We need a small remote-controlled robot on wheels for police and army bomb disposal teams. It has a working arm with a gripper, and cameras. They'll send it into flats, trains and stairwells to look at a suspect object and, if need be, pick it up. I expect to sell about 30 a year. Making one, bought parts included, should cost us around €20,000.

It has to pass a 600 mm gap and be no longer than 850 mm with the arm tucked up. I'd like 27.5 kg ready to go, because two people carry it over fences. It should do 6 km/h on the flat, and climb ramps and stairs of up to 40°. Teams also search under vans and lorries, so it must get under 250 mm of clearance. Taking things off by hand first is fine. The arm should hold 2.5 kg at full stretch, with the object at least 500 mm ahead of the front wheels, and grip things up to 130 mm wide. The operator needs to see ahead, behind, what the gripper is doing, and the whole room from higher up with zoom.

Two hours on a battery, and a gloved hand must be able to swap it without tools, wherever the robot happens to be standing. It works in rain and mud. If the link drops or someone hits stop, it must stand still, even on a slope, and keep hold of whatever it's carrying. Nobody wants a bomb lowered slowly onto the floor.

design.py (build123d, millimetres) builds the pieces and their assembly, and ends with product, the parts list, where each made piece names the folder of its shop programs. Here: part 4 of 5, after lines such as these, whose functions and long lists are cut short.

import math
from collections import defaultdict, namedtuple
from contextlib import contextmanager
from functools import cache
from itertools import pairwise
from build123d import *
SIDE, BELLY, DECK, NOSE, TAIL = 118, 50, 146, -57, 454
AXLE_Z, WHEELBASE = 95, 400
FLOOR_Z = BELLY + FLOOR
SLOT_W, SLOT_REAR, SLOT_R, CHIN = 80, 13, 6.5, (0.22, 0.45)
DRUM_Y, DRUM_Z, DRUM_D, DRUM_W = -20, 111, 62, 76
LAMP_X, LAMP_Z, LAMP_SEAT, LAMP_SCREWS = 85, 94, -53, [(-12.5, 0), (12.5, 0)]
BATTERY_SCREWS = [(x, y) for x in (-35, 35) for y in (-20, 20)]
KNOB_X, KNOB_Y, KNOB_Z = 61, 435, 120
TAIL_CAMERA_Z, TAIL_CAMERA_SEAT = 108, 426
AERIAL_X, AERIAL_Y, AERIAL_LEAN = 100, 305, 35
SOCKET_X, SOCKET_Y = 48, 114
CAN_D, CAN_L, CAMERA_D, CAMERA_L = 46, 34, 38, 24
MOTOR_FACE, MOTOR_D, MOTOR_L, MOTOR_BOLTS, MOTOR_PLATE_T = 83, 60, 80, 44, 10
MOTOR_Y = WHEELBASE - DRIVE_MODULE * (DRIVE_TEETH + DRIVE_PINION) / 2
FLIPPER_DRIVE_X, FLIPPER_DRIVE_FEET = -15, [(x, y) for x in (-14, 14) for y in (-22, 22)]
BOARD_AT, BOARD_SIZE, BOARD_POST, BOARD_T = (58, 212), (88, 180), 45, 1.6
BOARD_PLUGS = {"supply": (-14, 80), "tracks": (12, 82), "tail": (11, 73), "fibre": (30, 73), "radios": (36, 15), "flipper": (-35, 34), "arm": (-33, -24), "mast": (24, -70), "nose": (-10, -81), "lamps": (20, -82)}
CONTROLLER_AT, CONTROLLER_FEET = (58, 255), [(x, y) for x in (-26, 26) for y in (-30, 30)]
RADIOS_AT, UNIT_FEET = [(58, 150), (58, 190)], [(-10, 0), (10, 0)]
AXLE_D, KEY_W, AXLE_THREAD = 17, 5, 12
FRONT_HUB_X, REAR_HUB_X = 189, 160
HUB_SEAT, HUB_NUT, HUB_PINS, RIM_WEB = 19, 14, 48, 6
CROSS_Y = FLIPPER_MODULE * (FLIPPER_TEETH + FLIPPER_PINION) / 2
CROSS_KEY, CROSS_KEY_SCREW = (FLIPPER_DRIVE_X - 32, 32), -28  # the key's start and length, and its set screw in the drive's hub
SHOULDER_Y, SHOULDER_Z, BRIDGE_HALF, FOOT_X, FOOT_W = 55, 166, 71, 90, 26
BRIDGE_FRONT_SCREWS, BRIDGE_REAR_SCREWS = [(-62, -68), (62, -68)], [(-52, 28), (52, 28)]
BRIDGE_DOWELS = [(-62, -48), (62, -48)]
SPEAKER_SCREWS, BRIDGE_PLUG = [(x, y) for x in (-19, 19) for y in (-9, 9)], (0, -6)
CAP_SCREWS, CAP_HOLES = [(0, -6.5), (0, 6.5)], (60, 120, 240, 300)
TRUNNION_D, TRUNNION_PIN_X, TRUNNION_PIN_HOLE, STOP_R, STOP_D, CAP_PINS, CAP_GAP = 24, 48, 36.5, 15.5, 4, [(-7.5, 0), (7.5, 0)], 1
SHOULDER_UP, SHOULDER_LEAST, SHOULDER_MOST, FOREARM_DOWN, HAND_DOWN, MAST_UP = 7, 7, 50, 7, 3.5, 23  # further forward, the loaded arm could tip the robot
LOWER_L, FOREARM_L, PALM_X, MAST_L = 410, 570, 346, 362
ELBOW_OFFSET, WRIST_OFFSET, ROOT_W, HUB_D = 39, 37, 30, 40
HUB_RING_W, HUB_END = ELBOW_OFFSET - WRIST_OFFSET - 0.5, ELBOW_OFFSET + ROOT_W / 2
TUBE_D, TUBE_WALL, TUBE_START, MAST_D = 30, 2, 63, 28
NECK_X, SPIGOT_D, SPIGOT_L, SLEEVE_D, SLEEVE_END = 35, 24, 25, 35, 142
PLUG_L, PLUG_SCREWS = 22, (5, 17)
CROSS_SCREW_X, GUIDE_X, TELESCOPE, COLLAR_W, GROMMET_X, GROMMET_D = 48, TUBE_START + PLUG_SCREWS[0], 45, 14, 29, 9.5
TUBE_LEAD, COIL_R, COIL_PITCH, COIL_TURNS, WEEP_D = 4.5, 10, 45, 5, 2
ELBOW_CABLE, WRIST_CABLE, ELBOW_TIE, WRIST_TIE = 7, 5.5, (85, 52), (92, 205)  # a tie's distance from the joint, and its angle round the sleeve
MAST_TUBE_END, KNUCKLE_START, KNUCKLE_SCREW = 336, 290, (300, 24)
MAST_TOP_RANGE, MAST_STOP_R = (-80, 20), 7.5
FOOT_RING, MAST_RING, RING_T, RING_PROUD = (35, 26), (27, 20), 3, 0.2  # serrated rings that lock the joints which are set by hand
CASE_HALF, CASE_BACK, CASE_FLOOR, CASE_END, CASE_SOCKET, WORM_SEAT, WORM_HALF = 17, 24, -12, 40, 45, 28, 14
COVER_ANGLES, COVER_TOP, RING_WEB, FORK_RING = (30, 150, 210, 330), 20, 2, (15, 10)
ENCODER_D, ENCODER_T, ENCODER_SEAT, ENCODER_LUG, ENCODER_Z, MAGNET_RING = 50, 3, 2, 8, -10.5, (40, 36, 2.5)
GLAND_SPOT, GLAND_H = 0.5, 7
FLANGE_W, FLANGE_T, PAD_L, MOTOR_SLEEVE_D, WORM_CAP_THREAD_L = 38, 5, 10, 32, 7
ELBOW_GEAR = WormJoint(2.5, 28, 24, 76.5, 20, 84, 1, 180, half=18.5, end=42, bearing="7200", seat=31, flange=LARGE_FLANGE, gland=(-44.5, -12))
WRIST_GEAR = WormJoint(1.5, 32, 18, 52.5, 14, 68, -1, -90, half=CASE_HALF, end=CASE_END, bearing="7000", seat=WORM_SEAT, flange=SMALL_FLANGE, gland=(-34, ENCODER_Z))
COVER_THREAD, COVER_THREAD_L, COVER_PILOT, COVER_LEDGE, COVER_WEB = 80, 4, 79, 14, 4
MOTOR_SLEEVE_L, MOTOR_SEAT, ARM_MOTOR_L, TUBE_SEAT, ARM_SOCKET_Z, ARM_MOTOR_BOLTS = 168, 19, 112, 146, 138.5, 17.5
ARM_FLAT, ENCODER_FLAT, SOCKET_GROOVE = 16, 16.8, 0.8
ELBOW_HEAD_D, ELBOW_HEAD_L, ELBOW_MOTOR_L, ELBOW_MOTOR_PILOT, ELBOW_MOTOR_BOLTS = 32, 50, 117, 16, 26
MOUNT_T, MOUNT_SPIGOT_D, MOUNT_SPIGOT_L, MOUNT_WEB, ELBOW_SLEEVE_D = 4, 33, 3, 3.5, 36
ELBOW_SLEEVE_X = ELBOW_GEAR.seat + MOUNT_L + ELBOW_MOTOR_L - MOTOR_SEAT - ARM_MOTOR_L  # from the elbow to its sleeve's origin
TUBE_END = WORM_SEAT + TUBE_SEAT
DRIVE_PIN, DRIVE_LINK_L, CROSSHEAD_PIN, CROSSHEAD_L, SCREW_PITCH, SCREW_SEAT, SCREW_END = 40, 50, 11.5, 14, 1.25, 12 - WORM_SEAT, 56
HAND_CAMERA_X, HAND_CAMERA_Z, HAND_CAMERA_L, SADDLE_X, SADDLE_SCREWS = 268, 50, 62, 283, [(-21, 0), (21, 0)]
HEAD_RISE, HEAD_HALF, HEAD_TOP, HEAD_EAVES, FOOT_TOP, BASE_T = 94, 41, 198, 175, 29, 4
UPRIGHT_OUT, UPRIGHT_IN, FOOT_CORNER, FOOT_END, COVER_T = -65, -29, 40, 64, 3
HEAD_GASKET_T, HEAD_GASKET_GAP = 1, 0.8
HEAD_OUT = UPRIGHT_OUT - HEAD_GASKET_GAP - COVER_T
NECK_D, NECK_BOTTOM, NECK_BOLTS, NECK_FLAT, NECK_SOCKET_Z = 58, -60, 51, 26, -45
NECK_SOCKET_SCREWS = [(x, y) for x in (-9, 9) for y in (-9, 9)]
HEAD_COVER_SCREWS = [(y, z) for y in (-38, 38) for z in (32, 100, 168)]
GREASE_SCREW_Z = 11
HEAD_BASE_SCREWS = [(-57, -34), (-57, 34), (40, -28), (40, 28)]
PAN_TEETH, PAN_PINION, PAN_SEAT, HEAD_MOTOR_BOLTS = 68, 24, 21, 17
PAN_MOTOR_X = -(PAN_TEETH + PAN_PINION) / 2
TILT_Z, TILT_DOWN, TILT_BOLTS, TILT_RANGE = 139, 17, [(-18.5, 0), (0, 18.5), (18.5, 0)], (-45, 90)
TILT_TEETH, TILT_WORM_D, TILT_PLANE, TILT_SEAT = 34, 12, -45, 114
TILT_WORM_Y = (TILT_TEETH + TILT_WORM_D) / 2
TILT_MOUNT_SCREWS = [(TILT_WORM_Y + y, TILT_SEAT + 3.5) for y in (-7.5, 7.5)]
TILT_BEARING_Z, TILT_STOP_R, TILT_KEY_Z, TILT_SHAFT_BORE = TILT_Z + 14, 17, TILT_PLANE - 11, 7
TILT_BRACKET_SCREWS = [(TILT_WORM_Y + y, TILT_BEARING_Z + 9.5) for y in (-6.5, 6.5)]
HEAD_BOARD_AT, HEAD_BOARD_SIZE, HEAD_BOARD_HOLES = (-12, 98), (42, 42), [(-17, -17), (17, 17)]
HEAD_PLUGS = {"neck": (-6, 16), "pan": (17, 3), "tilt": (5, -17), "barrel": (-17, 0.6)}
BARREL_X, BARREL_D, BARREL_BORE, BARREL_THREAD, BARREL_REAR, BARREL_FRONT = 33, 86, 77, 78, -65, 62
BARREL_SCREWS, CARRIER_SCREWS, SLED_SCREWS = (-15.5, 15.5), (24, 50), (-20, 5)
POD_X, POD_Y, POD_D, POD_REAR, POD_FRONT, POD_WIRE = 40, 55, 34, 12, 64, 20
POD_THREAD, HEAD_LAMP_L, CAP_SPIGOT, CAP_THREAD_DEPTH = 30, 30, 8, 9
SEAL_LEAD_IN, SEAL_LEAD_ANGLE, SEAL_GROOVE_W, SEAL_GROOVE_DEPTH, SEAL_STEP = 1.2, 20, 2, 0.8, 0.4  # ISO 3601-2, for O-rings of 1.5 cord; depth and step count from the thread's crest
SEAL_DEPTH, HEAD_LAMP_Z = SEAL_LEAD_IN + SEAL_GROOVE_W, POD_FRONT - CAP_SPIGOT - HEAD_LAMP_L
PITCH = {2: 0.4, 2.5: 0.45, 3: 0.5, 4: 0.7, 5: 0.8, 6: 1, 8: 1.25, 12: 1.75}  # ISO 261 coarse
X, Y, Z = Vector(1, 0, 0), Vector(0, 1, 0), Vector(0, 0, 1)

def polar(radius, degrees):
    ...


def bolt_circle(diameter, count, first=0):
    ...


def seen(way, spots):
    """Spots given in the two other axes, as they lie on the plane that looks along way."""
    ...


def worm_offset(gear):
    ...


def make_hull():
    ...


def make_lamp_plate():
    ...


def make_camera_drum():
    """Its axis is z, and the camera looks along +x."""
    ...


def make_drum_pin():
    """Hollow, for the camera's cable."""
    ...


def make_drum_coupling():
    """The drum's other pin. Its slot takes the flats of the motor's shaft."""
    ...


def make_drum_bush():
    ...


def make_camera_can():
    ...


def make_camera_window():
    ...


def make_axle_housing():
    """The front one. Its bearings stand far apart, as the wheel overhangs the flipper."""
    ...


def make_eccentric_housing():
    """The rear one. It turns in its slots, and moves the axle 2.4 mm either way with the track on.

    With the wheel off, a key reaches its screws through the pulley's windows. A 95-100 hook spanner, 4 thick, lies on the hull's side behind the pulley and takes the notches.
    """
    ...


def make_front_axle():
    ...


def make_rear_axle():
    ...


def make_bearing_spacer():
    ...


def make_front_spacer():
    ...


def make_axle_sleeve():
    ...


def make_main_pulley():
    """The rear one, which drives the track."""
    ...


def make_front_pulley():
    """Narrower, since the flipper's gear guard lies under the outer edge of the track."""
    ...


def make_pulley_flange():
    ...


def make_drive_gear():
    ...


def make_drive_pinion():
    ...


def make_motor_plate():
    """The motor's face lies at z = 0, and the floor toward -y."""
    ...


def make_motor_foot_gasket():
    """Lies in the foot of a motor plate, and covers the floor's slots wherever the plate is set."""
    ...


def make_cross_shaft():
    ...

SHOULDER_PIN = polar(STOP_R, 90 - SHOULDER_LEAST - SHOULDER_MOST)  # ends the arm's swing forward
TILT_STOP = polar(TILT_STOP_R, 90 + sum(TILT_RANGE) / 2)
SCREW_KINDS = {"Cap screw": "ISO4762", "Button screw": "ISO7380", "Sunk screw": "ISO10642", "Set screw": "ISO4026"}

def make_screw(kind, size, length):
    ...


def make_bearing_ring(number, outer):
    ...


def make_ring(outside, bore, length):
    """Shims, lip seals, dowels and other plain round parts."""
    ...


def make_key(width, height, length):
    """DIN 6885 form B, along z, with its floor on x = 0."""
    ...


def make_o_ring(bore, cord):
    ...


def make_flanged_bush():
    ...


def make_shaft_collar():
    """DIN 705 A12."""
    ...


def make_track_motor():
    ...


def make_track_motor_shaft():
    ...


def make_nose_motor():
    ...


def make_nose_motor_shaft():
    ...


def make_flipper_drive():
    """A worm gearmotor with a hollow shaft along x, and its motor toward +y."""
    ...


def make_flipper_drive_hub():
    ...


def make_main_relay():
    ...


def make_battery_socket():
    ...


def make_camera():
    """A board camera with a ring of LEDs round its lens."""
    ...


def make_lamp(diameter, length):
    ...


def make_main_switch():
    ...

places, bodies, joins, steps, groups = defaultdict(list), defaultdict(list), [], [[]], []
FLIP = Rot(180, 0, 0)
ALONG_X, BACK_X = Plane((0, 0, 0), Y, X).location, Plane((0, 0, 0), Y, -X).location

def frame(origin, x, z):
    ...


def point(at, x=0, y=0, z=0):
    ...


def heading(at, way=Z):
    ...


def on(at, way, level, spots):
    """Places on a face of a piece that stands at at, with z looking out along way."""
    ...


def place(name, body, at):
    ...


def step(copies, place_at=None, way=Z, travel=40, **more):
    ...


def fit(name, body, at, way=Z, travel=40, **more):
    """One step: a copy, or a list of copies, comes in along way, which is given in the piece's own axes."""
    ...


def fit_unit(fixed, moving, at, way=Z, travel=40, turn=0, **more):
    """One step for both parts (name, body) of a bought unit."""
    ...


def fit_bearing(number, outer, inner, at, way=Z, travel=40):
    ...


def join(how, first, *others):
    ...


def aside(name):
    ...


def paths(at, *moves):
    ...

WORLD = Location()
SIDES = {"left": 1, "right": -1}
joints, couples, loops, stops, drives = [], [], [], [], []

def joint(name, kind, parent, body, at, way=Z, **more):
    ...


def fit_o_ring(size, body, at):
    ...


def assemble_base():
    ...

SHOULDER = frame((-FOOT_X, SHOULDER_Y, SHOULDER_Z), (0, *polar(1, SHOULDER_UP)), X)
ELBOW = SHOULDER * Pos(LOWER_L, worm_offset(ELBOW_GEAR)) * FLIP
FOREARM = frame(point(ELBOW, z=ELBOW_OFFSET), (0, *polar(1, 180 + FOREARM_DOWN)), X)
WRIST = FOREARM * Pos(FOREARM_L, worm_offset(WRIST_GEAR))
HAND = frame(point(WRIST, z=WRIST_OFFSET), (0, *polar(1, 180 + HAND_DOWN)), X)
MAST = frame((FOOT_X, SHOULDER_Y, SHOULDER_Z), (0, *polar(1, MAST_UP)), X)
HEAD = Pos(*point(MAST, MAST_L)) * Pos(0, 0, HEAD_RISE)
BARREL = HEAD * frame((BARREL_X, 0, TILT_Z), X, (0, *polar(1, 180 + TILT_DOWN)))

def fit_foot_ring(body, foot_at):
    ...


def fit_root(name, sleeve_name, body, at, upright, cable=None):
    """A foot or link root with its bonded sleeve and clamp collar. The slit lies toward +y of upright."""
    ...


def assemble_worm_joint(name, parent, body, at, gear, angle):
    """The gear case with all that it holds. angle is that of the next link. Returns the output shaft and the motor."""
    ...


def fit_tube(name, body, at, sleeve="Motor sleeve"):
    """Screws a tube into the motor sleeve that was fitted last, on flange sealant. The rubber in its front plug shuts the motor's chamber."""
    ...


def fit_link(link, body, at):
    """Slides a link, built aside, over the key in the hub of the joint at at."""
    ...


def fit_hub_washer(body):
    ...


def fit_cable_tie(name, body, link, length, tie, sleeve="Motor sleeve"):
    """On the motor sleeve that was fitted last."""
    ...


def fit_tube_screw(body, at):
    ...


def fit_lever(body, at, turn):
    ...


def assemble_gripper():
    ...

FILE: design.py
def assemble_arm():
    """Builds the arm aside, from the fingers back to its foot. Returns the foot."""
    hand_root, forearm_root, foot_at = HAND * FLIP, FOREARM * FLIP, SHOULDER * FLIP
    with aside("hand root"):
        root, sleeve = fit_root("Link root", "Fixed sleeve", "hand", hand_root, hand_root, WRIST_CABLE)
    with aside("hand"):
        assemble_gripper()
        tube = fit_tube("Hand tube", "hand", hand_root)
        step(["@hand root"], HAND, -X, 100)
        join("clamp", sleeve, tube)
        fit_tube_screw("hand", hand_root)
    with aside("forearm root"):
        forearm, forearm_sleeve = fit_root("Link root", "Root sleeve", "forearm", forearm_root, forearm_root, ELBOW_CABLE)
    with aside("forearm"):
        shaft, motor = assemble_worm_joint("wrist", "forearm tube", "hand", WRIST, WRIST_GEAR, HAND_DOWN - FOREARM_DOWN)
        tube = fit_tube("Forearm tube", "forearm tube", forearm_root)
        step(["@forearm root"], FOREARM, -X, 100)
        guide = fit("Cap screw M4x8", "forearm tube", on(forearm_root * ALONG_X, -X, -TUBE_D / 2, [(0, GUIDE_X)])[0])
        fit_link("hand", "hand", WRIST)
        join("clamp", shaft, root)
        fit_lever("hand", hand_root, 0)
        fit("Hub ring", "hand", WRIST * Pos(0, 0, HUB_END - HUB_RING_W))
        fit_hub_washer("hand")
        fit_cable_tie("Wrist cable tie", "forearm tube", FOREARM, FOREARM_L, WRIST_TIE)
    joint("telescope", "slide", "forearm", "forearm tube", FOREARM, X, range=[0, TELESCOPE], holds_by=[forearm_sleeve, tube])
    stops.extend({"joint": "telescope", "at": end, "between": [guide, forearm_sleeve]} for end in (0, TELESCOPE))
    joint("wrist", "hinge", "forearm tube", "hand", WRIST, -Z, range=[-110, 110])
    drives.append({"joint": "wrist", "by": motor, "rated": 36, "peak": 40, "speed": 10.5, "brake": True})  # its bridge limits the current to what the smaller wheel bears
    with aside("arm foot"):
        foot, sleeve = fit_root("Foot", "Fixed sleeve", "lower arm", foot_at, SHOULDER)
    with aside("arm"):
        shaft, motor = assemble_worm_joint("elbow", "lower arm", "forearm", ELBOW, ELBOW_GEAR, SHOULDER_UP - FOREARM_DOWN + 180)
        tube = fit_tube("Lower tube", "lower arm", SHOULDER, "Elbow sleeve")
        step(["@arm foot"], SHOULDER, -X, 100)
        join("clamp", sleeve, tube)
        fit_tube_screw("lower arm", SHOULDER)
        fit("Hub ring", "forearm", ELBOW * Pos(0, 0, WRIST_OFFSET - ROOT_W / 2), Z, 50)
        fit_link("forearm", "forearm", ELBOW)
        join("clamp", shaft, forearm)
        fit_lever("forearm", forearm_root, -40)
        fit_hub_washer("forearm")
        fit_cable_tie("Elbow cable tie", "lower arm", SHOULDER, LOWER_L, ELBOW_TIE, "Elbow sleeve")
    joint("elbow", "hinge", "lower arm", "forearm", ELBOW, Z, range=[0, 90 + FOREARM_DOWN])  # the controller stops it with the forearm upright, before the robot can tip backward
    drives.append({"joint": "elbow", "by": motor, "rated": 80, "peak": 92, "speed": 11, "brake": True})
    return foot


def fit_end_cap(name, at, seal, window=None, depth=0):
    """A screwed cap or bezel, with its O-ring and its bonded window."""
    with aside(group := f"{name.lower()} {len(places[name]) + 1}"):
        cap = fit(name, "barrel", at, None)
        fit_o_ring(seal, "barrel", at * Pos(0, 0, SEAL_GROOVE_W / 2 - SEAL_DEPTH))
        if window:
            join("glue", cap, fit(window, "barrel", at * Pos(0, 0, depth)))
    step(["@" + group], at)


def assemble_barrel():
    body = "barrel"
    with aside("zoom camera"):
        fit("Zoom camera", body, BARREL, None)
        fit("Camera sled", body, BARREL, Y)
        fit("Cap screw M3x10", body, on(BARREL, Y, BARREL_BORE / 2 - 10.5, [(0, z) for z in SLED_SCREWS]))
    with aside("barrel"):
        fit("Barrel", body, BARREL, None)
        step(["@zoom camera"], BARREL, Z, 110)
        carrier = fit("Lamp carrier", body, BARREL, Y)  # on flange sealant, like the tilt shaft
        fit("Sunk screw M4x20", body, on(BARREL, Y, 48, [(0, z) for z in CARRIER_SCREWS]))
        for s in (1, -1):
            pod = BARREL * Pos(s * POD_X, POD_Y, POD_FRONT)
            slant = Vector(s * POD_X, POD_Y).normalized()
            liner_at = BARREL * frame(slant * 37 + Z * POD_WIRE, Z, slant)
            join("glue", carrier, fit("Cable liner 4.5x19", body, liner_at, path=paths(BARREL, slant * 20, Z * 60)))
            join("glue", carrier, fit("Head lamp", body, BARREL * Pos(s * POD_X, POD_Y, HEAD_LAMP_Z)))
            fit_end_cap("Lamp bezel", pod, "28x1.5", "Lamp window", 7)
        fit_end_cap("Barrel bezel", BARREL * Pos(0, 0, BARREL_FRONT), "76x1.5", "Barrel window", 5)
        fit_end_cap("Barrel cap", BARREL * Pos(0, 0, BARREL_REAR) * FLIP, "76x1.5")
        shaft_at = BARREL * frame((-BARREL_X, 0, 0), Z, X)
        shaft = fit("Tilt shaft", body, shaft_at, -Z)
        fit("Cap screw M4x8", body, on(shaft_at, -Z, -13.8, [(x, 0) for x in BARREL_SCREWS]))
        stop = fit("Dowel 3x8", body, shaft_at * Pos(*TILT_STOP, -21.5), -Z)
        join("press", shaft, stop)
        join("glue", shaft, fit("Cable liner 7x54", body, shaft_at * Pos(0, 0, TILT_KEY_Z - 3), -Z, 60))
    return shaft_at, stop


def assemble_head():
    body, tilt_at = "head", HEAD * Pos(0, 0, TILT_Z) * ALONG_X
    shaft_at, stop = assemble_barrel()
    worm_turn = 90 - TILT_DOWN * TILT_TEETH
    mount_at, bracket_at, worm_at = (HEAD * Pos(TILT_PLANE, TILT_WORM_Y, z) for z in (TILT_SEAT, TILT_BEARING_Z, TILT_Z))
    worm_at = worm_at * Rot(0, 0, worm_turn)
    with aside("tilt bracket"):
        join("glue", fit("Tilt worm bracket", body, bracket_at, None), fit_bearing("625", body, "tilt worm", bracket_at, -Z)[0])  # retaining compound
    with aside("tilt motor"):
        fit("Tilt motor mount", body, mount_at, None)
        tilt_motor = fit_unit(("Tilt motor", body), ("Tilt motor shaft", "tilt worm"), mount_at, -Z, turn=worm_turn)
        fit("Cap screw M2x8", body, on(mount_at, Z, 4, bolt_circle(HEAD_MOTOR_BOLTS, 2)))
        worm = fit("Tilt worm", "tilt worm", worm_at)
        fit("Set screw M3x3", "tilt worm", on(worm_at, X, 4.5, [(0, -13)]))
        step(["@tilt bracket"], bracket_at)
        fit("Washer M3", "tilt worm", bracket_at * Pos(0, 0, 5))
        fit("Button screw M3x6", "tilt worm", bracket_at * Pos(0, 0, 5.5))
    with aside("head"):
        fit("Head housing", body, HEAD, None)
        pan_at = HEAD * Pos(PAN_MOTOR_X, 0, PAN_SEAT) * FLIP * Rot(0, 0, 90)
        pan_motor = fit_unit(("Pan motor", body), ("Pan motor shaft", "pan pinion"), pan_at, turn=180 - 180 / PAN_PINION, path=paths(HEAD, (0, 0, 22), (-40, 0, 0)))
        fit("Cap screw M2x8", body, on(pan_at, Z, 4, bolt_circle(HEAD_MOTOR_BOLTS, 2)))
        pinion_at = HEAD * Pos(PAN_MOTOR_X, 0, 4.5) * Rot(0, 0, 90 + 180 / PAN_PINION)
        pinion = fit("Pan pinion", "pan pinion", pinion_at, -Z)
        fit("Set screw M3x5", "pan pinion", on(pinion_at, X, 6.5, [(0, -3)]))
        seat = tilt_at * Pos(0, 0, UPRIGHT_IN)
        housing = fit("Tilt bearing housing", body, seat)
        fit("Button screw M3x10", body, on(seat, -Z, -4, TILT_BOLTS))
        fit_bearing("6802", body, "barrel", seat * Pos(0, 0, 1.5))
        join("press", housing, fit("Lip seal 18x24x3", body, seat * Pos(0, 0, 7)))
        fit_bearing("6802", body, "barrel", seat * Pos(0, 0, -8), -Z)
        step(["@tilt motor"], HEAD, -X)
        fit("Sunk screw M3x8", body, on(HEAD, X, UPRIGHT_IN, TILT_MOUNT_SCREWS + TILT_BRACKET_SCREWS))
        step(["@barrel"], tilt_at, Z, 60)
        wheel = place("Tilt wheel", "barrel", shaft_at * Pos(0, 0, TILT_PLANE))
        step([wheel], tilt_at, -Z, lead=round(math.pi * TILT_WORM_D * TILT_TEETH), at=point(tilt_at))  # it turns along its helix
        fit("Key 4x4x12", "barrel", shaft_at * Pos(5, 0, TILT_KEY_Z), -Z)
        fit("E-clip 12", "barrel", shaft_at * Pos(0, 0, TILT_KEY_Z - 1.3) * Rot(0, 0, 90), path=paths(shaft_at, -Y * 19, -Z * 20))
        board_at = on(HEAD, -X, UPRIGHT_IN - 4, [HEAD_BOARD_AT])[0]
        fit("Head board post", body, on(board_at, Z, 0, seen(-X, HEAD_BOARD_HOLES)))
        fit("Head board", body, board_at * Pos(0, 0, 8))
        fit("Button screw M3x6", body, on(board_at, Z, 8 + BOARD_T, seen(-X, HEAD_BOARD_HOLES)))
        fit("Head gasket", body, HEAD * Pos(UPRIGHT_OUT - HEAD_GASKET_T, 0) * ALONG_X, -Z)
        fit("Head cover", body, HEAD * Pos(HEAD_OUT, 0) * ALONG_X, -Z)
        fit("Button screw M2.5x8", body, on(HEAD, -X, HEAD_OUT, HEAD_COVER_SCREWS))
        fit("Button screw M3x6", body, on(HEAD, -Y, -HEAD_HALF, [(PAN_MOTOR_X, GREASE_SCREW_Z)]))  # closes the pan gears' grease hole
    with aside("head base"):
        base = fit("Head base", body, HEAD, None)
        fit_bearing("6804", body, "neck", HEAD * Pos(0, 0, -15.5), -Z)
        join("press", base, fit("Lip seal 24x32x4", body, HEAD * Pos(0, 0, -20), -Z))
        fit("Pan spacer", "neck", HEAD * Pos(0, 0, -8.5))
        fit_bearing("6804", body, "neck", HEAD * Pos(0, 0, -4))
    with aside("pan unit"):
        neck = fit("Neck", "neck", HEAD, None)
        step(["@head base"], HEAD)
        gear = fit("Pan gear", "neck", HEAD * Pos(0, 0, 5))
        join("press", neck, gear)
        join("glue", neck, fit_unit(("Slip ring", "neck"), ("Slip ring rotor", body), HEAD * Pos(0, 0, 10))[0])
        step(["@head"], HEAD)
        fit("Cap screw M3x10", body, on(HEAD, -Z, 0, HEAD_BASE_SCREWS))
        socket_at = on(HEAD, -Y, -NECK_FLAT, [(0, NECK_SOCKET_Z)])[0]
        fit("Neck socket", "neck", socket_at)
        fit("Button screw M2.5x6", "neck", on(socket_at, Z, 2, NECK_SOCKET_SCREWS))
        foot = fit("Neck foot", "neck", HEAD, -Z)
        fit("Button screw M3x10", "neck", on(HEAD, -Z, NECK_BOTTOM - 5, bolt_circle(NECK_BOLTS, 4, 45)))
        lock = fit("Mast lock ring", "neck", HEAD * Pos(0, 0, -HEAD_RISE) * ALONG_X, -Z)
        join("press", foot, lock)
    joint("pan", "hinge", "neck", body, HEAD, range=[-180, 180])
    joint("pan pinion", "hinge", body, "pan pinion", pan_at, -Z)
    couples.append({"follows": "pan pinion", "drive": "pan", "ratio": PAN_TEETH / PAN_PINION, "between": [pinion, gear]})
    drives.append({"joint": "pan", "by": pan_motor, "rated": 1.5, "peak": 2.2, "speed": 60})
    limits = [TILT_DOWN + end for end in TILT_RANGE]
    joint("tilt", "hinge", body, "barrel", tilt_at, -Z, range=limits)
    stops.extend({"joint": "tilt", "at": limit, "between": [stop, housing]} for limit in limits)
    joint("tilt worm", "hinge", body, "tilt worm", worm_at)
    couples.append({"follows": "tilt worm", "drive": "tilt", "ratio": TILT_TEETH, "between": [worm, wheel]})
    drives.append({"joint": "tilt", "by": tilt_motor, "rated": 1.6, "peak": 3, "speed": 45})
    return foot, lock


def assemble_mast():
    """Builds the mast aside, with the head on it. Returns its foot."""
    (neck_foot, neck_lock), top = assemble_head(), MAST * Pos(MAST_L, 0)
    with aside("mast"):
        foot = fit("Foot", "mast", MAST, None)
        join("press", foot, fit_foot_ring("mast", MAST))
        along = MAST * ALONG_X
        tube = fit("Mast tube", "mast", along * Pos(0, 0, NECK_X))
        join("glue", foot, tube)
        fit("Button screw M4x10", "mast", on(along, X, MAST_D / 2, [(0, CROSS_SCREW_X)]))
        knuckle = fit("Mast knuckle", "mast", top, X, 60)
        join("clamp", tube, knuckle)
        fit("Cap screw M5x16", "mast", on(MAST, Y, 9, [KNUCKLE_SCREW]))
        pin, lock = fit("Hard dowel 4x16", "mast", top * Pos(MAST_STOP_R, 0, -9)), fit("Mast lock ring", "mast", top * Pos(0, 0, -RING_T))
        join("press", knuckle, pin, lock)
        step(["@pan unit"], top)
        fit("Mast lever", "mast", top * Pos(0, 0, 14) * Rot(0, 0, -90 - MAST_UP))  # lifted and turned clear of the track for the mast's last 5 degrees
    joint("mast top", "hinge", "mast", "neck", top, range=list(MAST_TOP_RANGE), holds_by=[neck_lock, lock])
    stops.extend({"joint": "mast top", "at": end, "between": [pin, neck_foot]} for end in MAST_TOP_RANGE)
    return foot


def assemble_top():
    feet = {"right": ("shoulder", "lower arm", "@arm", assemble_arm(), SHOULDER_UP), "left": ("mast foot", "mast", "@mast", assemble_mast(), MAST_UP)}
    at, collar = Pos(0, SHOULDER_Y, SHOULDER_Z), FOOT_X - FOOT_W / 2 - BRIDGE_HALF
    with aside("bridge"):
        bridge = fit("Bridge", "hull", at, None)
        speaker_at = on(at, -Y, -20, [(0, -5)])[0]
        fit("Speaker", "hull", speaker_at)
        fit("Button screw M2.5x6", "hull", on(speaker_at, Z, 1.5, SPEAKER_SCREWS))
        fit("Button screw M4x8", "hull", on(at, Z, 19, [BRIDGE_PLUG]))  # closes the port for the leak test
        for side, s in SIDES.items():
            end = at * frame((s * BRIDGE_HALF, 0, 0), Y * s, X * s)
            trunnion = fit("Trunnion", "hull", end)
            lock = fit("Foot lock ring", "hull", end * Pos(0, 0, collar - RING_PROUD - RING_T))
            join("press", trunnion, bridge, lock, fit("Hard dowel 6x32", "hull", on(at, Y, -16, [(s * TRUNNION_PIN_X, 0)])[0]))
            name, body, group, foot, up = feet[side]
            cap_at = end * Pos(0, 0, collar + FOOT_W)
            join("press", trunnion, *fit("Hard dowel 5x16", "hull", on(end, Z, collar + FOOT_W - CAP_GAP - 10, CAP_PINS)))
            step([group], end)
            with aside(f"{side} cap"):
                cap = fit("Foot cap", "hull", cap_at, None)
                pins = fit("Hard dowel 4x10", "hull", [cap_at * Pos(x, y, -4) for x, y in [(0, -STOP_R), SHOULDER_PIN][:2 if s < 0 else 1]], -Z)
                join("press", cap, *pins)
            step([f"@{side} cap"], end)
            fit("Cap screw M6x16", "hull", on(cap_at, Z, 5, CAP_SCREWS))  # they only keep the teeth in mesh: 6 N m, from a short-armed key
            limits, rings = [SHOULDER_LEAST - up, (SHOULDER_MOST if s < 0 else 180 - SHOULDER_LEAST) - up], [copy for copy in bodies[body] if copy.startswith("Foot lock ring")] + [lock]
            joint(name, "hinge", "hull", body, end, Z * s, range=limits, holds_by=rings, after={"elbow": 90} if s < 0 else {"mast top": MAST_TOP_RANGE[0]})
            stops.extend({"joint": name, "at": limit, "between": [pin, foot]} for limit, pin in zip(limits, (pins[0], pins[-1])))
    join("press", "Hull-1", *fit("Dowel 4x10", "hull", on(at, Z, DECK - SHOULDER_Z - 6, BRIDGE_DOWELS)))
    step(["@bridge"], at, Z, 100)
    fit("Thumb screw", "hull", on(at, Z, DECK - SHOULDER_Z + 7, BRIDGE_FRONT_SCREWS + BRIDGE_REAR_SCREWS))
    for name, s in (("Mast deck plug", 1), ("Deck plug", -1)):
        fit(name, "hull", Pos(s * SOCKET_X, SOCKET_Y, DECK + 3) * Rot(0, 0, 90 - 20 * s))


# ---------------------------------------------------------------- what each piece is

AL, HARD_AL, STAINLESS, ALLOY, BRONZE, BRASS, ACETAL = "aluminium 6061-T6", "aluminium 7075-T6", "stainless steel 303", "alloy steel 42CrMo4", "phosphor bronze", "brass C360", "acetal (POM)"
OLIVE, BLACK, TRACK = "#596052 paint", "#1b1c1e anodised", "#c9c6a4 plastic"
MADE = [
    (AL, OLIVE, "Hull, Lid, Bridge"),
    (AL, BLACK, "Side door, Lamp plate, Camera drum, Camera can, Axle housing, Eccentric housing, Pulley flange, Wheel hub, Wheel nut, Gear guard, Guard lid, Flipper plate, Flipper pulley, "
                "Foot, Link root, Root sleeve, Clamp collar, Lower tube, Forearm tube, Hand tube, Mast tube, Motor sleeve, Elbow case, Wrist case, Elbow cover, Wrist cover, Worm cap, Shaft ring, "
                "Hub ring, Hub washer, Palm, Drive link, Inner link, Outer link, Finger, Hand camera body, Camera saddle, Saddle cap, Mast knuckle, Neck foot, Neck, Head base, Head housing, "
                "Head cover, Tilt bearing housing, Tilt shaft, Barrel, Barrel bezel, Barrel cap, Lamp carrier, Lamp bezel"),
    (AL, "#44474a anodised", "Bead ring"),
    (AL, "aluminium", "Motor plate, Tilt motor mount, Tilt worm bracket, Camera sled, Pan spacer, Tube plug"),
    (HARD_AL, "aluminium", "Trunnion, Pan gear"),
    ("aluminium 6061-T4", BLACK, "Handle"),
    (HARD_AL, BLACK, "Main pulley, Front pulley, Flipper gear, Joint shaft, Foot cap"),
    (STAINLESS, "stainless steel", "Drum pin, Drum coupling, Front axle, Rear axle, Bearing spacer, Front spacer, Axle sleeve, Tip bush, Lead screw, Tilt worm"),
    (ALLOY, "blackened steel", "Drive gear, Drive pinion, Link pin"),
    (ALLOY, "steel", "Elbow worm, Wrist worm"),
    (ALLOY, "nickel steel", "Cross shaft, Flipper pinion"),
    (BRONZE, "bronze", "Drum bush, Tilt wheel"),
    (BRONZE, "black oxide", "Crosshead"),
    (BRASS, "brass", "Pan pinion"),
    (ACETAL, "black plastic", "Rim, Flipper roller, Tip idler"),
    (ACETAL, "white plastic", "Link spacer"),
    ("acrylic", "clear", "Camera window, Barrel window, Lamp window"),
    ("foam", "black rubber", "Lid gasket, Door gasket"),
    ("rubber NBR", "black rubber", "Jaw pad, Head gasket"),
    ("FR4", "green plastic", "Main board, Head board"),
    (AL, BLACK, "Fixed sleeve"),
    (ALLOY, "blackened steel", "Fork ring"),
    ("foam", "black rubber", "Motor foot gasket"),
    (AL, BLACK, "Elbow motor mount, Elbow sleeve, Elbow worm cap"),
]


def thread(male, size, start, end, pitch=None):
    return {"male": male, "d": size, "pitch": pitch or PITCH[size], "from": list(start), "to": list(end)}


def tapped(spots, size, start, end):
    return [thread(False, size, (x, y, start), (x, y, end)) for x, y in spots]


def stud(size, length, pitch=None):
    return [thread(True, size, (0, 0, 0), (0, 0, -length), pitch)]


def case_thread(gear):
    y = gear.side * worm_offset(gear)
    return [thread(False, gear.flange.bore + 2, (gear.end, y, 0), (gear.end - WORM_CAP_THREAD_L - 1, y, 0), 1)]


def worm_cap_thread(gear):
    end = gear.end - gear.seat
    return [thread(True, gear.flange.bore + 2, (0, 0, end - WORM_CAP_THREAD_L), (0, 0, end), 1)]


def cover_thread(male):
    return [thread(male, COVER_THREAD, (0, 0, COVER_TOP), (0, 0, COVER_TOP - COVER_THREAD_L), 1)]


def cap_thread(size):
    return [thread(True, size, (0, 0, -SEAL_DEPTH), (0, 0, -CAP_SPIGOT), 1)]


THREADS = {
    "Front axle": [thread(True, AXLE_THREAD, (0, 0, FRONT_HUB_X + HUB_NUT), (0, 0, FRONT_HUB_X + 39))],
    "Rear axle": [thread(True, AXLE_THREAD, (0, 0, REAR_HUB_X + HUB_NUT), (0, 0, REAR_HUB_X + 39))],
    "Wheel nut": tapped([(0, 0)], AXLE_THREAD, 0, 14),
    "Worm cap": worm_cap_thread(WRIST_GEAR), "Elbow worm cap": worm_cap_thread(ELBOW_GEAR),
    "Elbow case": case_thread(ELBOW_GEAR) + cover_thread(False), "Wrist case": case_thread(WRIST_GEAR),
    "Elbow cover": cover_thread(True),
    "Lead screw": [thread(True, 8, (0, 0, 14), (0, 0, SCREW_END))],
    "Crosshead": [thread(False, 8, (-7, 0, 0), (7, 0, 0))],
    "Barrel": [thread(False, BARREL_THREAD, (0, 0, z), (0, 0, z + depth), 1) for z, depth in ((BARREL_REAR, CAP_THREAD_DEPTH), (BARREL_FRONT, -CAP_THREAD_DEPTH))],
    "Barrel bezel": cap_thread(BARREL_THREAD), "Barrel cap": cap_thread(BARREL_THREAD), "Lamp bezel": cap_thread(POD_THREAD),
    "Lamp carrier": [thread(False, POD_THREAD, (s * POD_X, POD_Y, POD_FRONT), (s * POD_X, POD_Y, POD_FRONT - CAP_THREAD_DEPTH), 1) for s in (1, -1)],
}

TRACK_MOTOR = "flat brushless gear motor 24 V 200 W, planetary 10:1, with Hall encoder, spring brake and a lead at the side"
FLIPPER_MOTOR = "worm gear motor 24 V 40 W, 9.5 rpm, 22 N m, with keyed hollow shaft, slip clutch set to 26 N m and multi-turn absolute encoder"
JOINT_MOTOR = "DC gear motor 26 mm 24 V 60 W, planetary 172:1, with encoder and spring brake"
ELBOW_MOTOR = "DC gear motor 24 V 60 W, 32 mm planetary head 181:1 rated 8 N m, with encoder and spring brake"
GRIP_MOTOR = "DC gear motor 26 mm 24 V 40 W, planetary 35:1, with encoder"
PAN_MOTOR = "DC gear motor 22 mm 12 V 4 W, planetary 231:1, with multi-turn absolute encoder"
TILT_MOTOR = "DC gear motor 22 mm 12 V 4 W, planetary 24:1, with encoder"
NOSE_MOTOR = "DC gear motor 16 mm 12 V 1.5 W, planetary 690:1, with encoder"
CABLE_TIE = "cable tie 3.6 x 150"
SLIP_RING = "capsule slip ring 12.5 mm, 12 ways, 2 A"
BOUGHT = {  # name: what is ordered, finish, material, grams, threads
    "Tyre": ("block tread tyre 190 x 78 with foam insert", "#2b2c2e rubber", "rubber", 390),
    "Main track": ("endless polyurethane timing belt T10 to DIN 7721, 1240 x 32, with aramid cord, guide rib and welded cleats", TRACK, "TPU", 320),
    "Flipper track": ("endless polyurethane timing belt T10 to DIN 7721, 760 x 27, with aramid cord, notched guide rib 6 x 7 and welded cleats", TRACK, "TPU", 176),
    "Track motor": (TRACK_MOTOR, "aluminium", "aluminium", 880, tapped(bolt_circle(MOTOR_BOLTS, 4, 45), 4, 0, -8.8)),
    "Track motor shaft": (TRACK_MOTOR, "steel", "steel", 40),
    "Flipper drive": (FLIPPER_MOTOR, "aluminium", "aluminium", 720, tapped(FLIPPER_DRIVE_FEET, 4, FLOOR_Z - AXLE_Z, FLOOR_Z - AXLE_Z + 10)),
    "Flipper drive hub": (FLIPPER_MOTOR, "steel", "steel", 110, [thread(False, 4, (11, 0, CROSS_KEY_SCREW), (7.8, 0, CROSS_KEY_SCREW))]),
    "Joint motor": (JOINT_MOTOR, "steel", "steel", 300, tapped(bolt_circle(ARM_MOTOR_BOLTS, 3), 2.5, 0, -5.5)),
    "Joint motor shaft": (JOINT_MOTOR, "steel", "steel", 6),
    "Elbow motor": (ELBOW_MOTOR, "steel", "steel", 390, tapped(bolt_circle(ELBOW_MOTOR_BOLTS, 4, 45), 3, 0, -6)),
    "Elbow motor shaft": (ELBOW_MOTOR, "steel", "steel", 6),
    "Elbow wheel": ("throated worm wheel, aluminium bronze, module 2.5, 28 teeth, face 20, dished, right hand, bore 25 with keyway, hub 36 with a shoulder", "bronze", "bronze"),
    "Wrist wheel": ("throated worm wheel, aluminium bronze, module 1.5, 32 teeth, right hand, bore 25 with keyway, hub 36 with a shoulder", "bronze", "bronze"),
    "Grip motor": (GRIP_MOTOR, "steel", "steel", 260, tapped(bolt_circle(ARM_MOTOR_BOLTS, 3), 2.5, 0, -5.5)),
    "Grip motor shaft": (GRIP_MOTOR, "steel", "steel", 6),
    "Pan motor": (PAN_MOTOR, "steel", "steel", 100, tapped(bolt_circle(HEAD_MOTOR_BOLTS, 2), 2, 0, -4.4)),
    "Pan motor shaft": (PAN_MOTOR, "steel", "steel", 3),
    "Tilt motor": (TILT_MOTOR, "steel", "steel", 90, tapped(bolt_circle(HEAD_MOTOR_BOLTS, 2), 2, 0, -4.4)),
    "Tilt motor shaft": (TILT_MOTOR, "steel", "steel", 3),
    "Nose motor": (NOSE_MOTOR, "steel", "steel", 38),
    "Nose motor shaft": (NOSE_MOTOR, "steel", "steel", 1),
    "Slip ring": (SLIP_RING, "black plastic", "PA6", 8),
    "Slip ring rotor": (SLIP_RING, "black plastic", "PA6", 2),
    "Ring encoder": ("absolute magnetic ring encoder 50 x 41 x 3, potted, 5 V", "black plastic", "PA6", 5),
    "Ring encoder rotor": ("ring magnet 40 x 36 x 2.5, coded for a ring encoder", "steel", "steel", 4),
    "Battery": ("lithium-ion battery pack 7S3P 25.2 V 9 Ah, with protection board and thermistor", "black plastic", "ABS", 1200, tapped(BATTERY_SCREWS, 4, 0, -8)),
    "Battery socket": ("blind-mate battery socket with 40 A fuse", "black plastic", "PA6", 25, tapped([(y, x) for x, y in UNIT_FEET], 3, 0, 7)),
    "Main relay": ("sealed power relay 24 V 50 A", "black plastic", "PA6", 40, tapped(UNIT_FEET, 3, 0, 7)),
    "Track controller": ("two-channel brushless motor controller 24 V 2 x 25 A, with contactor, brake outputs and CAN", "aluminium", "aluminium", 190, tapped(CONTROLLER_FEET, 3, 0, 7)),
    "Control radio": ("radio modem 12 V 2 W, with a stop contact that opens when the link is lost", "aluminium", "aluminium", 55, tapped(UNIT_FEET, 3, 0, 7)),
    "Video radio": ("video transmitter 12 V 5 W, with four-way video switch and sound", "aluminium", "aluminium", 60, tapped(UNIT_FEET, 3, 0, 7)),
    **dict.fromkeys(("Aerial", "Upright aerial"), ("flexible whip aerial, M8 foot", "black rubber", "rubber", 12, stud(8, 9))),
    "Main switch": ("sealed rotary switch 24 V 2 A, M16 x 1", "black plastic", "PA6", 30, stud(16, 5, 1)),
    "Service socket": ("sealed socket for the fibre link's reel, with cap, M16 x 1", "black plastic", "PA6", 25, stud(16, 5, 1)),
    # The arm's and the mast's pins differ, so each plug is keyed to its own socket.
    **{name: (f"sealed keyed circular socket, key position {key}, 6 pins 5 A and 14 pins 2 A, M16 x 1", "steel", "brass", 22, stud(16, 12, 1) + [thread(True, 14, (0, 0, 3), (0, 0, 10), 1)])
       for name, key in (("Deck socket", "A"), ("Mast deck socket", "B"))},
    **{name: (f"keyed right-angle plug with coupling ring, key position {key}, 6 pins 5 A and 14 pins 2 A", "black plastic", "PA6", 25, [thread(False, 14, (0, 0, 0), (0, 0, 7), 1)])
       for name, key in (("Deck plug", "A"), ("Mast deck plug", "B"))},
    "Neck socket": ("keyed flange socket with its plug, 12 pins 2 A", "black plastic", "PA6", 18),
    "Arm socket": ("sealed keyed push-pull socket with its plug, 12 pins 4 A, M12 x 1", "black plastic", "brass", 14, stud(12, 4, 1)),
    "Encoder socket": ("sealed keyed push-pull socket with its plug, 3 pins, M8", "black plastic", "brass", 5, stud(8, 4)),
    "Blanking plug": ("blanking plug M8", "black plastic", "PA6", 1, stud(8, 4)),
    "Camera gland": ("cable gland M8, for a cable of 4 mm", "steel", "brass", 6, stud(8, 4.5)),
    "Encoder gland": ("miniature cable gland M6 with sealing ring, for a cable of 2 mm", "steel", "brass", 2, stud(6, 4)),
    "Elbow cable tie": (CABLE_TIE, "black plastic", "PA6", 1),
    "Wrist cable tie": (CABLE_TIE, "black plastic", "PA6", 1),
    "Bulkhead seal": ("cable sealing insert 12 x 22, for a cable of 4.5 mm", "black rubber", "rubber", 3),
    "Rubber stopper": ("blind sealing insert 12 x 22", "black rubber", "rubber", 3),
    "Lid grommet": ("sealing grommet 7.5 x 2.5", "black rubber", "rubber", 1),
    "Camera": ("board camera 12 V 2 W, with LED ring", "#3a3f86 plastic", "ABS", 25),
    "Zoom camera": ("zoom block camera 12 V 4 W", "#303236 plastic", "ABS", 190, [thread(False, 3, (0, 22, z), (0, 16, z)) for z in SLED_SCREWS]),
    "Nose lamp": ("sealed LED lamp 14 mm 12 V 1 W", "#303236 plastic", "PC", 4),
    "Head lamp": ("LED reflector lamp 26 mm 12 V 3 W", "chrome", "aluminium", 18),
    "Speaker": ("sealed speaker 8 ohm 2 W, with microphone and plug", "#3d423c plastic", "ABS", 12),
    "Arm lever": ("adjustable clamping lever M6 x 22", "black plastic", "zinc", 40, stud(6, 22)),
    "Mast lever": ("adjustable clamping lever M6 x 26", "#8b9098 paint", "zinc", 42, stud(6, 26)),
    "Thumb screw": ("knurled sealing screw M5 x 15, with hexagon socket", "stainless steel", "stainless steel", 9, stud(5, 15)),
    # Screws in clearance holes through the belly and the doors seal under their heads. Their O-rings are not drawn
    **{f"Sunk sealing screw M{size}x{length}": (f"countersunk socket sealing screw M{size} x {length}, with a silicone O-ring in a groove under its head", "stainless steel", "stainless steel", grams,
                                                [thread(True, size, (0, 0, -0.62 * size), (0, 0, -length))]) for size, length, grams in ((3, 10, 0.6), (4, 10, 1.2), (5, 16, 2.8))},
    "Button sealing screw M4x12": ("button head socket sealing screw M4 x 12, with a silicone O-ring in a groove under its head", "stainless steel", "stainless steel", 1.6, stud(4, 12)),
    "Board post": ("hexagon spacer M3 x 45", "brass", "brass", 7, tapped([(0, 0)], 3, 0, BOARD_POST)),
    "Head board post": ("hexagon spacer M3 x 8, male and female", "brass", "brass", 2, stud(3, 4) + tapped([(0, 0)], 3, 8, 2)),
    "Lock ring": ("rubber washer 22 x 12 x 6", "black rubber", "rubber", 2),

    "Foot lock ring": ("serrated locking ring 35 x 26 x 3, 72 face teeth, with a straight knurl that stands 0.2 proud of rim and bore", "stainless steel", "stainless steel"),  # teeth and knurl not drawn
    "Mast lock ring": ("serrated locking ring 27 x 20 x 3, 60 face teeth, with knurled rim", "stainless steel", "stainless steel"),  # teeth not drawn
    "Stop washer": ("wide washer ISO 7093 M4, 12 x 4.3 x 1", "stainless steel", "stainless steel"),
    "Plain bush": ("sintered bronze bush 12 x 14 x 15", "bronze", "bronze"),
    "Flanged bush": ("flanged polymer bush 12 x 14 x 5", "grey plastic", "PA6", 1),
    "Shaft collar": ("shaft collar DIN 705 A12", "steel", "steel", 23, [thread(False, 6, (11, 0, 6), (6, 0, 6))]),
}
# Screws and nuts that no hand works go in with medium threadlocker, which also seals the threads that are tapped through a wall.
STANDARD = {"Axle nut": "ISO4035 M12", "Nut M4": "ISO4032 M4", "Nut M5": "ISO4032 M5", "Washer M3": "ISO7089 M3", "Washer M5": "ISO7089 M5"}


def describe(name):
    kind, _, size = name.rpartition(" ")
    for material, finish, names in MADE:
        if name in names.split(", "):
            return {"folder": name.lower().replace(" ", "_"), "material": material, "finish": finish} | ({"threads": THREADS[name]} if name in THREADS else {})
    if name in BOUGHT:
        return dict(zip(("bought", "finish", "material", "grams", "threads"), BOUGHT[name]))
    if name in STANDARD:
        return {"bought": STANDARD[name]}
    if kind in SCREW_KINDS:
        return {"bought": f"{SCREW_KINDS[kind]} {size}", "finish": "stainless steel"}
    return {
        "Dowel": {"bought": f"ISO2338 {size}"},
        "E-clip": {"bought": f"DIN6799 {size}"},
        "O-ring": {"bought": f"ORING {size}"},
        "Hard dowel": {"bought": f"hardened dowel pin ISO 8734 {size}", "finish": "steel", "material": "steel"},
        "Bearing 7000": {"bought": "angular contact ball bearing 7000 B, 10 x 26 x 8", "finish": "steel", "material": "steel"},
        "Bearing 7200": {"bought": "angular contact ball bearing 7200 B, 10 x 30 x 9", "finish": "steel", "material": "steel"},
        # Rain and grit reach the lead screw's, the flippers' and the idlers' bearings, and the first also shuts the grip motor's chamber.
        "Bearing 3000": {"bought": "sealed double-row angular contact ball bearing 3000-2RS, 10 x 26 x 12", "finish": "steel", "material": "steel"},
        "Bearing 6903": {"bought": "sealed ball bearing 6903-2RS, 17 x 30 x 7", "finish": "steel", "material": "steel"},
        "Bearing 625": {"bought": "sealed ball bearing 625-2RS, 5 x 16 x 5", "finish": "steel", "material": "steel"},
        "Cable liner": {"bought": f"polyamide cable sleeve {size}", "finish": "black plastic", "material": "PA6"},
        "Grommet": {"bought": f"cable grommet {size}", "finish": "black rubber", "material": "rubber"},
        "Key": {"bought": f"parallel key DIN 6885 B {size}", "finish": "steel", "material": "steel"},
        "Shim": {"bought": f"shim ring DIN 988 {size}", "finish": "steel", "material": "steel"},
        "Lip seal": {"bought": f"rotary shaft seal {size} NBR", "finish": "black rubber", "material": "rubber"},
    }.get(kind, {"bought": kind.upper()})


def lead(diameter, *legs):
    """A cable along legs of (body, frame, points). A fourth item in a point is the cable's direction there."""
    marks = [(body, Vector(point(at, *p[:3])), Vector(heading(at, p[3])) if p[3:] else None) for body, at, *spots in legs for p in spots]
    through = []
    for k, (body, here, way) in enumerate(marks):
        if way is None:
            back, ahead = here - marks[k - 1][1], marks[k + 1][1] - here
            way = back / back.length**2 + ahead / ahead.length**2
        through.append([body, [round(v, 2) for v in here], [round(v, 3) for v in way.normalized()]])
    return {"d": diameter, "finish": "black rubber", "through": through}


def hull_cables():
    def inside(diameter, *spots):
        return lead(diameter, ("hull", WORLD, *spots))

    def plug(name, x=0, y=0):
        u, v, _ = Vector(BOARD_AT) + BOARD_PLUGS[name] + (x, y)
        return (u, v, FLOOR_Z + BOARD_POST + BOARD_T + 8, -Z), (u, v, FLOOR_Z + BOARD_POST + BOARD_T, -Z)

    drum, nose = places["Camera drum"][0], SLOT_W / 2 + 48.5
    return [
        inside(5, (-26, 250, 70, X), (-14, 250, 70, X)),
        inside(5, (14, 250, 70, X), (27, 250, 70, X)),
        inside(5, (-26, 268, 62, X), (27, 268, 62, X)),
        inside(3, (4, 256, FLOOR_Z + 25, Z), (4, 276, 102), (6, 308, 120), (18, 340, 133), (40, 378, 128), (52, 402, 100), (56, 418, 90), (KNOB_X, KNOB_Y - 4, 104, Z)),
        inside(9, (36, MOTOR_Y - 19, 72, -Y), (36, 293, 72, -Y)),
        inside(9, (-12, MOTOR_Y - 19, 72, -Y), (-12, 319, 72, -Y), (27, 280, 70, X)),
        inside(4, (56, 293, 75, Y), (54, 311, 90), (49, 311, 116), (45, 300, 123), *plug("supply")),
        inside(3, (78, 293, 75, Y), (76, 309, 90), (73, 309, 112), (71, 301, 119), *plug("tracks")),
        inside(3, (0, TAIL_CAMERA_SEAT + 4, TAIL_CAMERA_Z, -Y), (0, 404, TAIL_CAMERA_Z, -Y), (0, 378, 124), (4, 352, 130), (40, 312, 132), (62, 288, 126), *plug("tail")),
        inside(3, (-KNOB_X, KNOB_Y - 4, 104, -Z), (-58, 416, 94), (-50, 392, 116), (-30, 356, 137), (30, 324, 138), (78, 304, 132), *plug("fibre")),
        inside(4, (FLIPPER_DRIVE_X, CROSS_Y + 142, 119, Y), (-8, 240, 122), (10, 246, 124), *plug("flipper")),
        inside(6, (-SOCKET_X, SOCKET_Y, DECK - 12, -Z), (-46, 119, 108), (-24, 126, 92), (-2, 140, 95), (8, 160, 116), (16, 178, 128), *plug("arm")),
        inside(4, (SOCKET_X, SOCKET_Y, DECK - 12, -Z), (58, 122, 123), (74, 135, 122), *plug("mast")),
        inside(3, (nose - 5, DRUM_Y + 7, DRUM_Z + 2, Y), (82, 6, 113), (77, 28, 111), (68, 56, 111), (54, 100, 117), (51, 121, 119), *plug("nose", 3)),
        lead(3, ("nose camera", drum, (8, 0, 0, -X), (-3, 0, -8), (0, 0, -20, -Z), (0, 0, -44, -Z)),
             ("hull", WORLD, (-58, DRUM_Y, DRUM_Z, -X), (-72, -4, 108), (-60, 34, 108), (-10, 40, 112), (26, 70, 114), (40, 104, 117), (44, 121, 119), *plug("nose", -3))),
        inside(2.5, (LAMP_X, LAMP_SEAT + 10, LAMP_Z, Y), (LAMP_X, -26, LAMP_Z, Y), (84, 40, 100), (83, 81, 110), (81, 120, 117), *plug("lamps", 3)),
        inside(2.5, (-LAMP_X, LAMP_SEAT + 10, LAMP_Z, Y), (-LAMP_X, -26, LAMP_Z, Y), (-72, 30, 94), (-10, 40, 98), (50, 58, 104), (72, 90, 111), (77, 120, 117), *plug("lamps")),
        inside(2.5, (0, 43, 161, Y), (0, SHOULDER_Y - 5, 152, -Z), (0, SHOULDER_Y - 5, 141, -Z), (14, 48, 131), (45, 72, 128), (70, 116, 122), *plug("lamps", -3)),
        *[inside(3, (88, y + 6, 64, X), (102, y + 12, 72), (106, 222 + k, 96), (102, 224 + k, 116), *plug("radios", 0, k)) for (_, y), k in zip(RADIOS_AT, (-4, 4))],
        inside(2.5, (AERIAL_X, AERIAL_Y, DECK - 9, -Z), (106, 300, 110), (106, 280, 74), (104, 220, 60), (100, 186, 60), (88, 180, 60, -X)),
        inside(2.5, (-AERIAL_X, AERIAL_Y, DECK - 9, -Z), (-84, 302, 112), (-34, 294, 100), (-14, 268, 92), (-9, 234, 86), (2, 180, 70), (28, 150, 64, X)),
    ]


def arm_cables():
    """Outside and in the tubes they have jackets. In a root's corner, and inside the motor sleeves, the wires lie loose."""
    plug, socket, motor, tip = places["Deck plug"][0], -WORM_SEAT - ARM_SOCKET_Z, -WORM_SEAT - MOTOR_SEAT - ARM_MOTOR_L, ARM_FLAT + 2.1 * 12
    into_root = [(22, 44, 0), (GROMMET_X, 19, 0, -Y), (GROMMET_X, 14, 0, -Y)]
    into_tube = [into_root[-1], (GROMMET_X + 3, 4, 0), (CROSS_SCREW_X, 0, 0, X), (TUBE_START + 20, 0, 0, X)]
    sleeves, back = list(zip(("hand", "forearm tube", "lower arm"), places["Motor sleeve"] + places["Elbow sleeve"])), MOTOR_SEAT + ARM_MOTOR_L
    tied = lambda length, tie, cable, sleeve=MOTOR_SLEEVE_D: (length - tie[0], *polar((sleeve + cable) / 2 + 0.1, tie[1]), X)
    gland = lambda gear, out=GLAND_H: (gear.gland[0] + GLAND_SPOT - out, 0, gear.gland[1], -X)
    lug, elbow_socket = -ENCODER_D / 2 - 1.3, LOWER_L - ELBOW_SLEEVE_X - ARM_SOCKET_Z
    encoder_tip, coil_start, turn = ENCODER_FLAT + 2.1 * 8, TUBE_START + PLUG_L + TELESCOPE + 10, 8
    coil = [(coil_start + COIL_PITCH * k / turn, *polar(COIL_R * math.sin(math.pi / 2 * min(k / turn, COIL_TURNS - k / turn, 1)), 360 * k / turn)) for k in range(turn * COIL_TURNS + 1)]
    flat, bend, way = -CASE_BACK - 0.5 - WRIST_CABLE / 2, 3 * WRIST_CABLE, Vector(polar(1, 27))
    into_wrist = [(*polar(2 - bend * (1 - math.cos(a)), 27), flat + bend * (1 - math.sin(a)), way * math.sin(a) + Z * math.cos(a)) for a in (math.pi / 2, math.pi / 4, 0)]
    return [
        lead(5.5, ("hull", plug, (20, 3.5, 16.5, X), (50, -6, 18), (70, -26, 40), (46, -20, 68), (24, -6, 52), (56, -2, 34)),
             ("lower arm", SHOULDER, (162, 28, 28), (196, 53, 14), (220, 63, 4), (elbow_socket, tip, 0, -Y))),
        lead(ELBOW_CABLE, ("hull", plug, (20, -3, 16.5, X), (52, -14, 18), (74, -36, 42), (44, -29, 76), (18, -12, 52), (54, -10, 28)),
             ("lower arm", SHOULDER, (170, 16, 30), (250, 24, 21), tied(LOWER_L, ELBOW_TIE, ELBOW_CABLE, ELBOW_SLEEVE_D), (358, 28, 35), (390, 44, 50)), ("lower arm", ELBOW, (0, 0, -CASE_BACK - 2, Z)),
             ("forearm", FOREARM, (0, 0, ELBOW_OFFSET - HUB_END - 3, -Z), (-3, 26, -44), (6, 56, -26), *into_root)),
        # A retractile lead: its straight end slides through the tube's rear plug, and its coil gives the telescope's stroke
        lead(TUBE_LEAD, ("forearm", FOREARM, *into_tube, (coil_start - 5, 0, 0, X)),
             ("forearm tube", FOREARM, *coil[1:-1], (FOREARM_L - TUBE_END - PLUG_L, 0, 0, X), (FOREARM_L + motor, 0, 0, X))),
        # From its tie it lies flat on the back of the wrist, 5 mm inside the right flipper's track. Its slack is on the inner side.
        lead(WRIST_CABLE, ("forearm tube", FOREARM, (FOREARM_L + socket, 0, tip, Z), (422, -10, 60), (438, -23, 32), (452, -22, 4), tied(FOREARM_L, WRIST_TIE, WRIST_CABLE), (499, -7, -19.5), (518, 6, -24), (538, 16.7, flat)),
             ("forearm tube", WRIST, *into_wrist), ("hand", HAND, (0, 0, HUB_END + 3 - WRIST_OFFSET, Z), (-6, 24, 46), (2, 56, 27), *into_root)),
        lead(TUBE_LEAD, ("hand", HAND, *into_tube, (PALM_X + motor, 0, 0, X))),
        lead(4, ("hand", HAND, (PALM_X + socket, 0, tip, Z), (PALM_X + socket + 5, -16, 60), (205, -44, 38), (232, -HAND_CAMERA_Z, 6),
                 (HAND_CAMERA_X - 12, -HAND_CAMERA_Z, 0, X), (HAND_CAMERA_X + HAND_CAMERA_L - 6 - CAMERA_L, -HAND_CAMERA_Z, 0, X))),
        # The ring encoders' leads, and the wires behind the sockets
        lead(2, ("lower arm", ELBOW, (lug, 0, CASE_FLOOR + 1.2, -X), (lug - 7.5, 0, CASE_FLOOR - 0.3), gland(ELBOW_GEAR, -4), gland(ELBOW_GEAR)),
             ("lower arm", SHOULDER, (330, 32, 15), (290, 9, 25), (254, 1, 41), (240, 0, 45), (elbow_socket, 0, encoder_tip, -Z))),
        lead(2, ("forearm tube", WRIST, (lug, 0, ENCODER_Z, -X), gland(WRIST_GEAR)), ("forearm tube", FOREARM, (521, 29.5, -11), (510, 20, -12.5), (495, 11, -15), (478, 3, -18.5), (455, -9, -19), (426, -34, -12), (410, -44, -2), (FOREARM_L + socket, -encoder_tip, 0, Y))),
        *[lead(2.5, (body, nose, (ARM_FLAT - 4, 0, ARM_SOCKET_Z, -X), (6.5, 0, back, -Z))) for body, nose in sleeves],
        *[lead(2, (body, nose, (0, 4 - ENCODER_FLAT, ARM_SOCKET_Z, Y), (0, -6.5, back, -Z))) for body, nose in sleeves[1:]],
    ]


def mast_cables():
    board, barrel = places["Head board"][0], ("barrel", BARREL)
    plug = lambda name: ("head", board, (*HEAD_PLUGS[name], 7, -Z), (*HEAD_PLUGS[name], BOARD_T, -Z))
    coil = [(196 + 2.5 * k, -3 - 29 * math.cos(math.radians(60 * k)), -11 - 29 * math.sin(math.radians(60 * k))) for k in range(12)]
    return [
        lead(6, ("hull", places["Mast deck plug"][0], (20, 0, 16.5, X), (55, 0, 22)), ("mast", MAST, (165, -24, -2), *coil, (240, -38, 4), (268, -30, 28), (284, 4, 38), (304, 42, 26)),
             ("neck", HEAD, (3, -58, -51), (0, -NECK_FLAT - 16, NECK_SOCKET_Z, Y))),
        # Inside the head
        lead(3, ("neck", HEAD, (0, 7 - NECK_FLAT, NECK_SOCKET_Z, Y), (0, -4, -39), (0, 0, -26, Z), (0, 0, -14, Z))),
        lead(3, ("head", HEAD, (0, 0, 13, Z), (-8, 4, 21.5), (-23, 13, 15), (-42, 19, 14.5), (-52, 19, 21, Z), (-59, 12, 44), (-61, -8, 66), (-58, -17, 78)), plug("neck")),
        lead(2.5, ("head", HEAD, (PAN_MOTOR_X - 6, -2, PAN_SEAT + 54, Z), (-57, 2, 89)), plug("pan")),
        lead(2.5, ("head", HEAD, (TILT_PLANE, TILT_WORM_Y, TILT_SEAT - 54, -Z), (-52, 24, 52), (-61, 23, 62), (-61, 14, 100), (-57, -2, 113)), plug("tilt")),
        lead(3, (*barrel, (-22, 0, 0, -X), (TILT_KEY_Z - BARREL_X, 0, 0, -X)), ("head", HEAD, (-63, -8, TILT_Z - 6), (-62, -26, 118), (-57, -29, 102)), plug("barrel")),
        *[lead(2, (*barrel, (s * 16, 22, POD_WIRE, Vector(s * POD_X, POD_Y)), (s * 35.3, 48.5, POD_WIRE, Vector(s * POD_X, POD_Y)), (s * POD_X, POD_Y, HEAD_LAMP_Z, Z))) for s in (1, -1)],
    ]


if __name__ == "__main__":
    wheels = assemble_base()
    assemble_top()
    assembly = Compound(children=[
        *[at * make_hull() for at in places["Hull"]],  # Hull
        *[at * make_camera_drum() for at in places["Camera drum"]],  # Camera drum
        *[at * make_camera_can() for at in places["Camera can"]],  # Camera can
        *[at * make_camera() for at in places["Camera"]],  # Camera
        *[at * make_camera_window() for at in places["Camera window"]],  # Camera window
        *[at * make_drum_coupling() for at in places["Drum coupling"]],  # Drum coupling
        *[at * make_o_ring(6.5, 1) for at in places["O-ring 6.5x1"]],  # O-ring 6.5x1
        *[at * make_drum_bush() for at in places["Drum bush"]],  # Drum bush
        *[at * make_ring(3, 0, 8) for at in places["Dowel 3x8"]],  # Dowel 3x8
        *[at * make_nose_motor() for at in places["Nose motor"]],  # Nose motor
        *[at * make_nose_motor_shaft() for at in places["Nose motor shaft"]],  # Nose motor shaft
        *[at * make_lamp(13.95, 10) for at in places["Nose lamp"]],  # Nose lamp
        *[at * make_lamp_plate() for at in places["Lamp plate"]],  # Lamp plate
        *[at * make_screw("Button screw", 3, 6) for at in places["Button screw M3x6"]],  # Button screw M3x6
        *[at * make_main_switch() for at in places["Main switch"]],  # Main switch
        *[at * make_drum_pin() for at in places["Drum pin"]],  # Drum pin
        *[at * make_ring(3.95, 3.2, 30) for at in places["Cable liner 4x30"]],  # Cable liner 4x30
        *[at * make_main_switch() for at in places["Service socket"]],  # Service socket
        *[at * make_flipper_drive() for at in places["Flipper drive"]],  # Flipper drive
        *[at * make_flipper_drive_hub() for at in places["Flipper drive hub"]],  # Flipper drive hub
        *[at * make_screw("Sunk screw", 4, 10) for at in places["Sunk sealing screw M4x10"]],  # Sunk sealing screw M4x10
        *[at * make_flanged_bush() for at in places["Flanged bush"]],  # Flanged bush
        *[at * make_shaft_collar() for at in places["Shaft collar"]],  # Shaft collar
        *[at * make_cross_shaft() for at in places["Cross shaft"]],  # Cross shaft
        *[at * make_key(4, 4, 32) for at in places["Key 4x4x32"]],  # Key 4x4x32
        *[at * make_screw("Set screw", 4, 4) for at in places["Set screw M4x4"]],  # Set screw M4x4
        *[at * make_screw("Set screw", 6, 6) for at in places["Set screw M6x6"]],  # Set screw M6x6
        *[at * make_ring(19, 12, 4) for at in places["Lip seal 12x19x4"]],  # Lip seal 12x19x4
        *[at * make_axle_housing() for at in places["Axle housing"]],  # Axle housing
        *[at * make_bearing_ring("6903", True) for at in places["Bearing 6903 outer"]],  # Bearing 6903 outer
        *[at * make_bearing_ring("6903", False) for at in places["Bearing 6903 inner"]],  # Bearing 6903 inner
        *[at * make_front_spacer() for at in places["Front spacer"]],  # Front spacer
        *[at * make_ring(30, 20, 5) for at in places["Lip seal 20x30x5"]],  # Lip seal 20x30x5
        *[at * make_o_ring(70, 2) for at in places["O-ring 70x2"]],  # O-ring 70x2
        *[at * make_front_axle() for at in places["Front axle"]],  # Front axle
        *[at * make_axle_sleeve() for at in places["Axle sleeve"]],  # Axle sleeve
        *[at * make_key(5, 5, 10) for at in places["Key 5x5x10"]],  # Key 5x5x10
        *[at * make_screw("Button screw", 4, 10) for at in places["Button screw M4x10"]],  # Button screw M4x10
        *[at * make_front_pulley() for at in places["Front pulley"]],  # Front pulley
        *[at * make_pulley_flange() for at in places["Pulley flange"]],  # Pulley flange
        *[at * make_screw("Button screw", 3, 8) for at in places["Button screw M3x8"]],  # Button screw M3x8
        *[at * make_eccentric_housing() for at in places["Eccentric housing"]],  # Eccentric housing
        *[at * make_bearing_spacer() for at in places["Bearing spacer"]],  # Bearing spacer
        *[at * make_rear_axle() for at in places["Rear axle"]],  # Rear axle
        *[at * make_drive_gear() for at in places["Drive gear"]],  # Drive gear
        *[at * make_ring(21, 17, 1) for at in places["Shim 17x21x1"]],  # Shim 17x21x1
        *[at * make_key(5, 5, 25) for at in places["Key 5x5x25"]],  # Key 5x5x25
        *[at * make_main_pulley() for at in places["Main pulley"]],  # Main pulley
        *[at * make_motor_plate() for at in places["Motor plate"]],  # Motor plate
        *[at * make_motor_foot_gasket() for at in places["Motor foot gasket"]],  # Motor foot gasket
        *[at * make_track_motor() for at in places["Track motor"]],  # Track motor
        *[at * make_track_motor_shaft() for at in places["Track motor shaft"]],  # Track motor shaft
        *[at * make_screw("Cap screw", 4, 12) for at in places["Cap screw M4x12"]],  # Cap screw M4x12
        *[at * make_key(4, 4, 8) for at in places["Key 4x4x8"]],  # Key 4x4x8
        *[at * make_drive_pinion() for at in places["Drive pinion"]],  # Drive pinion
        *[at * make_screw("Button screw", 4, 12) for at in places["Button screw M4x12"]],  # Button screw M4x12
        *[at * make_battery_socket() for at in places["Battery socket"]],  # Battery socket
        *[at * make_screw("Sunk screw", 3, 10) for at in places["Sunk sealing screw M3x10"]],  # Sunk sealing screw M3x10
        *[at * make_screw("Sunk screw", 3, 10) for at in places["Sunk screw M3x10"]],  # Sunk screw M3x10
        *[at * make_main_relay() for at in places["Main relay"]],  # Main relay
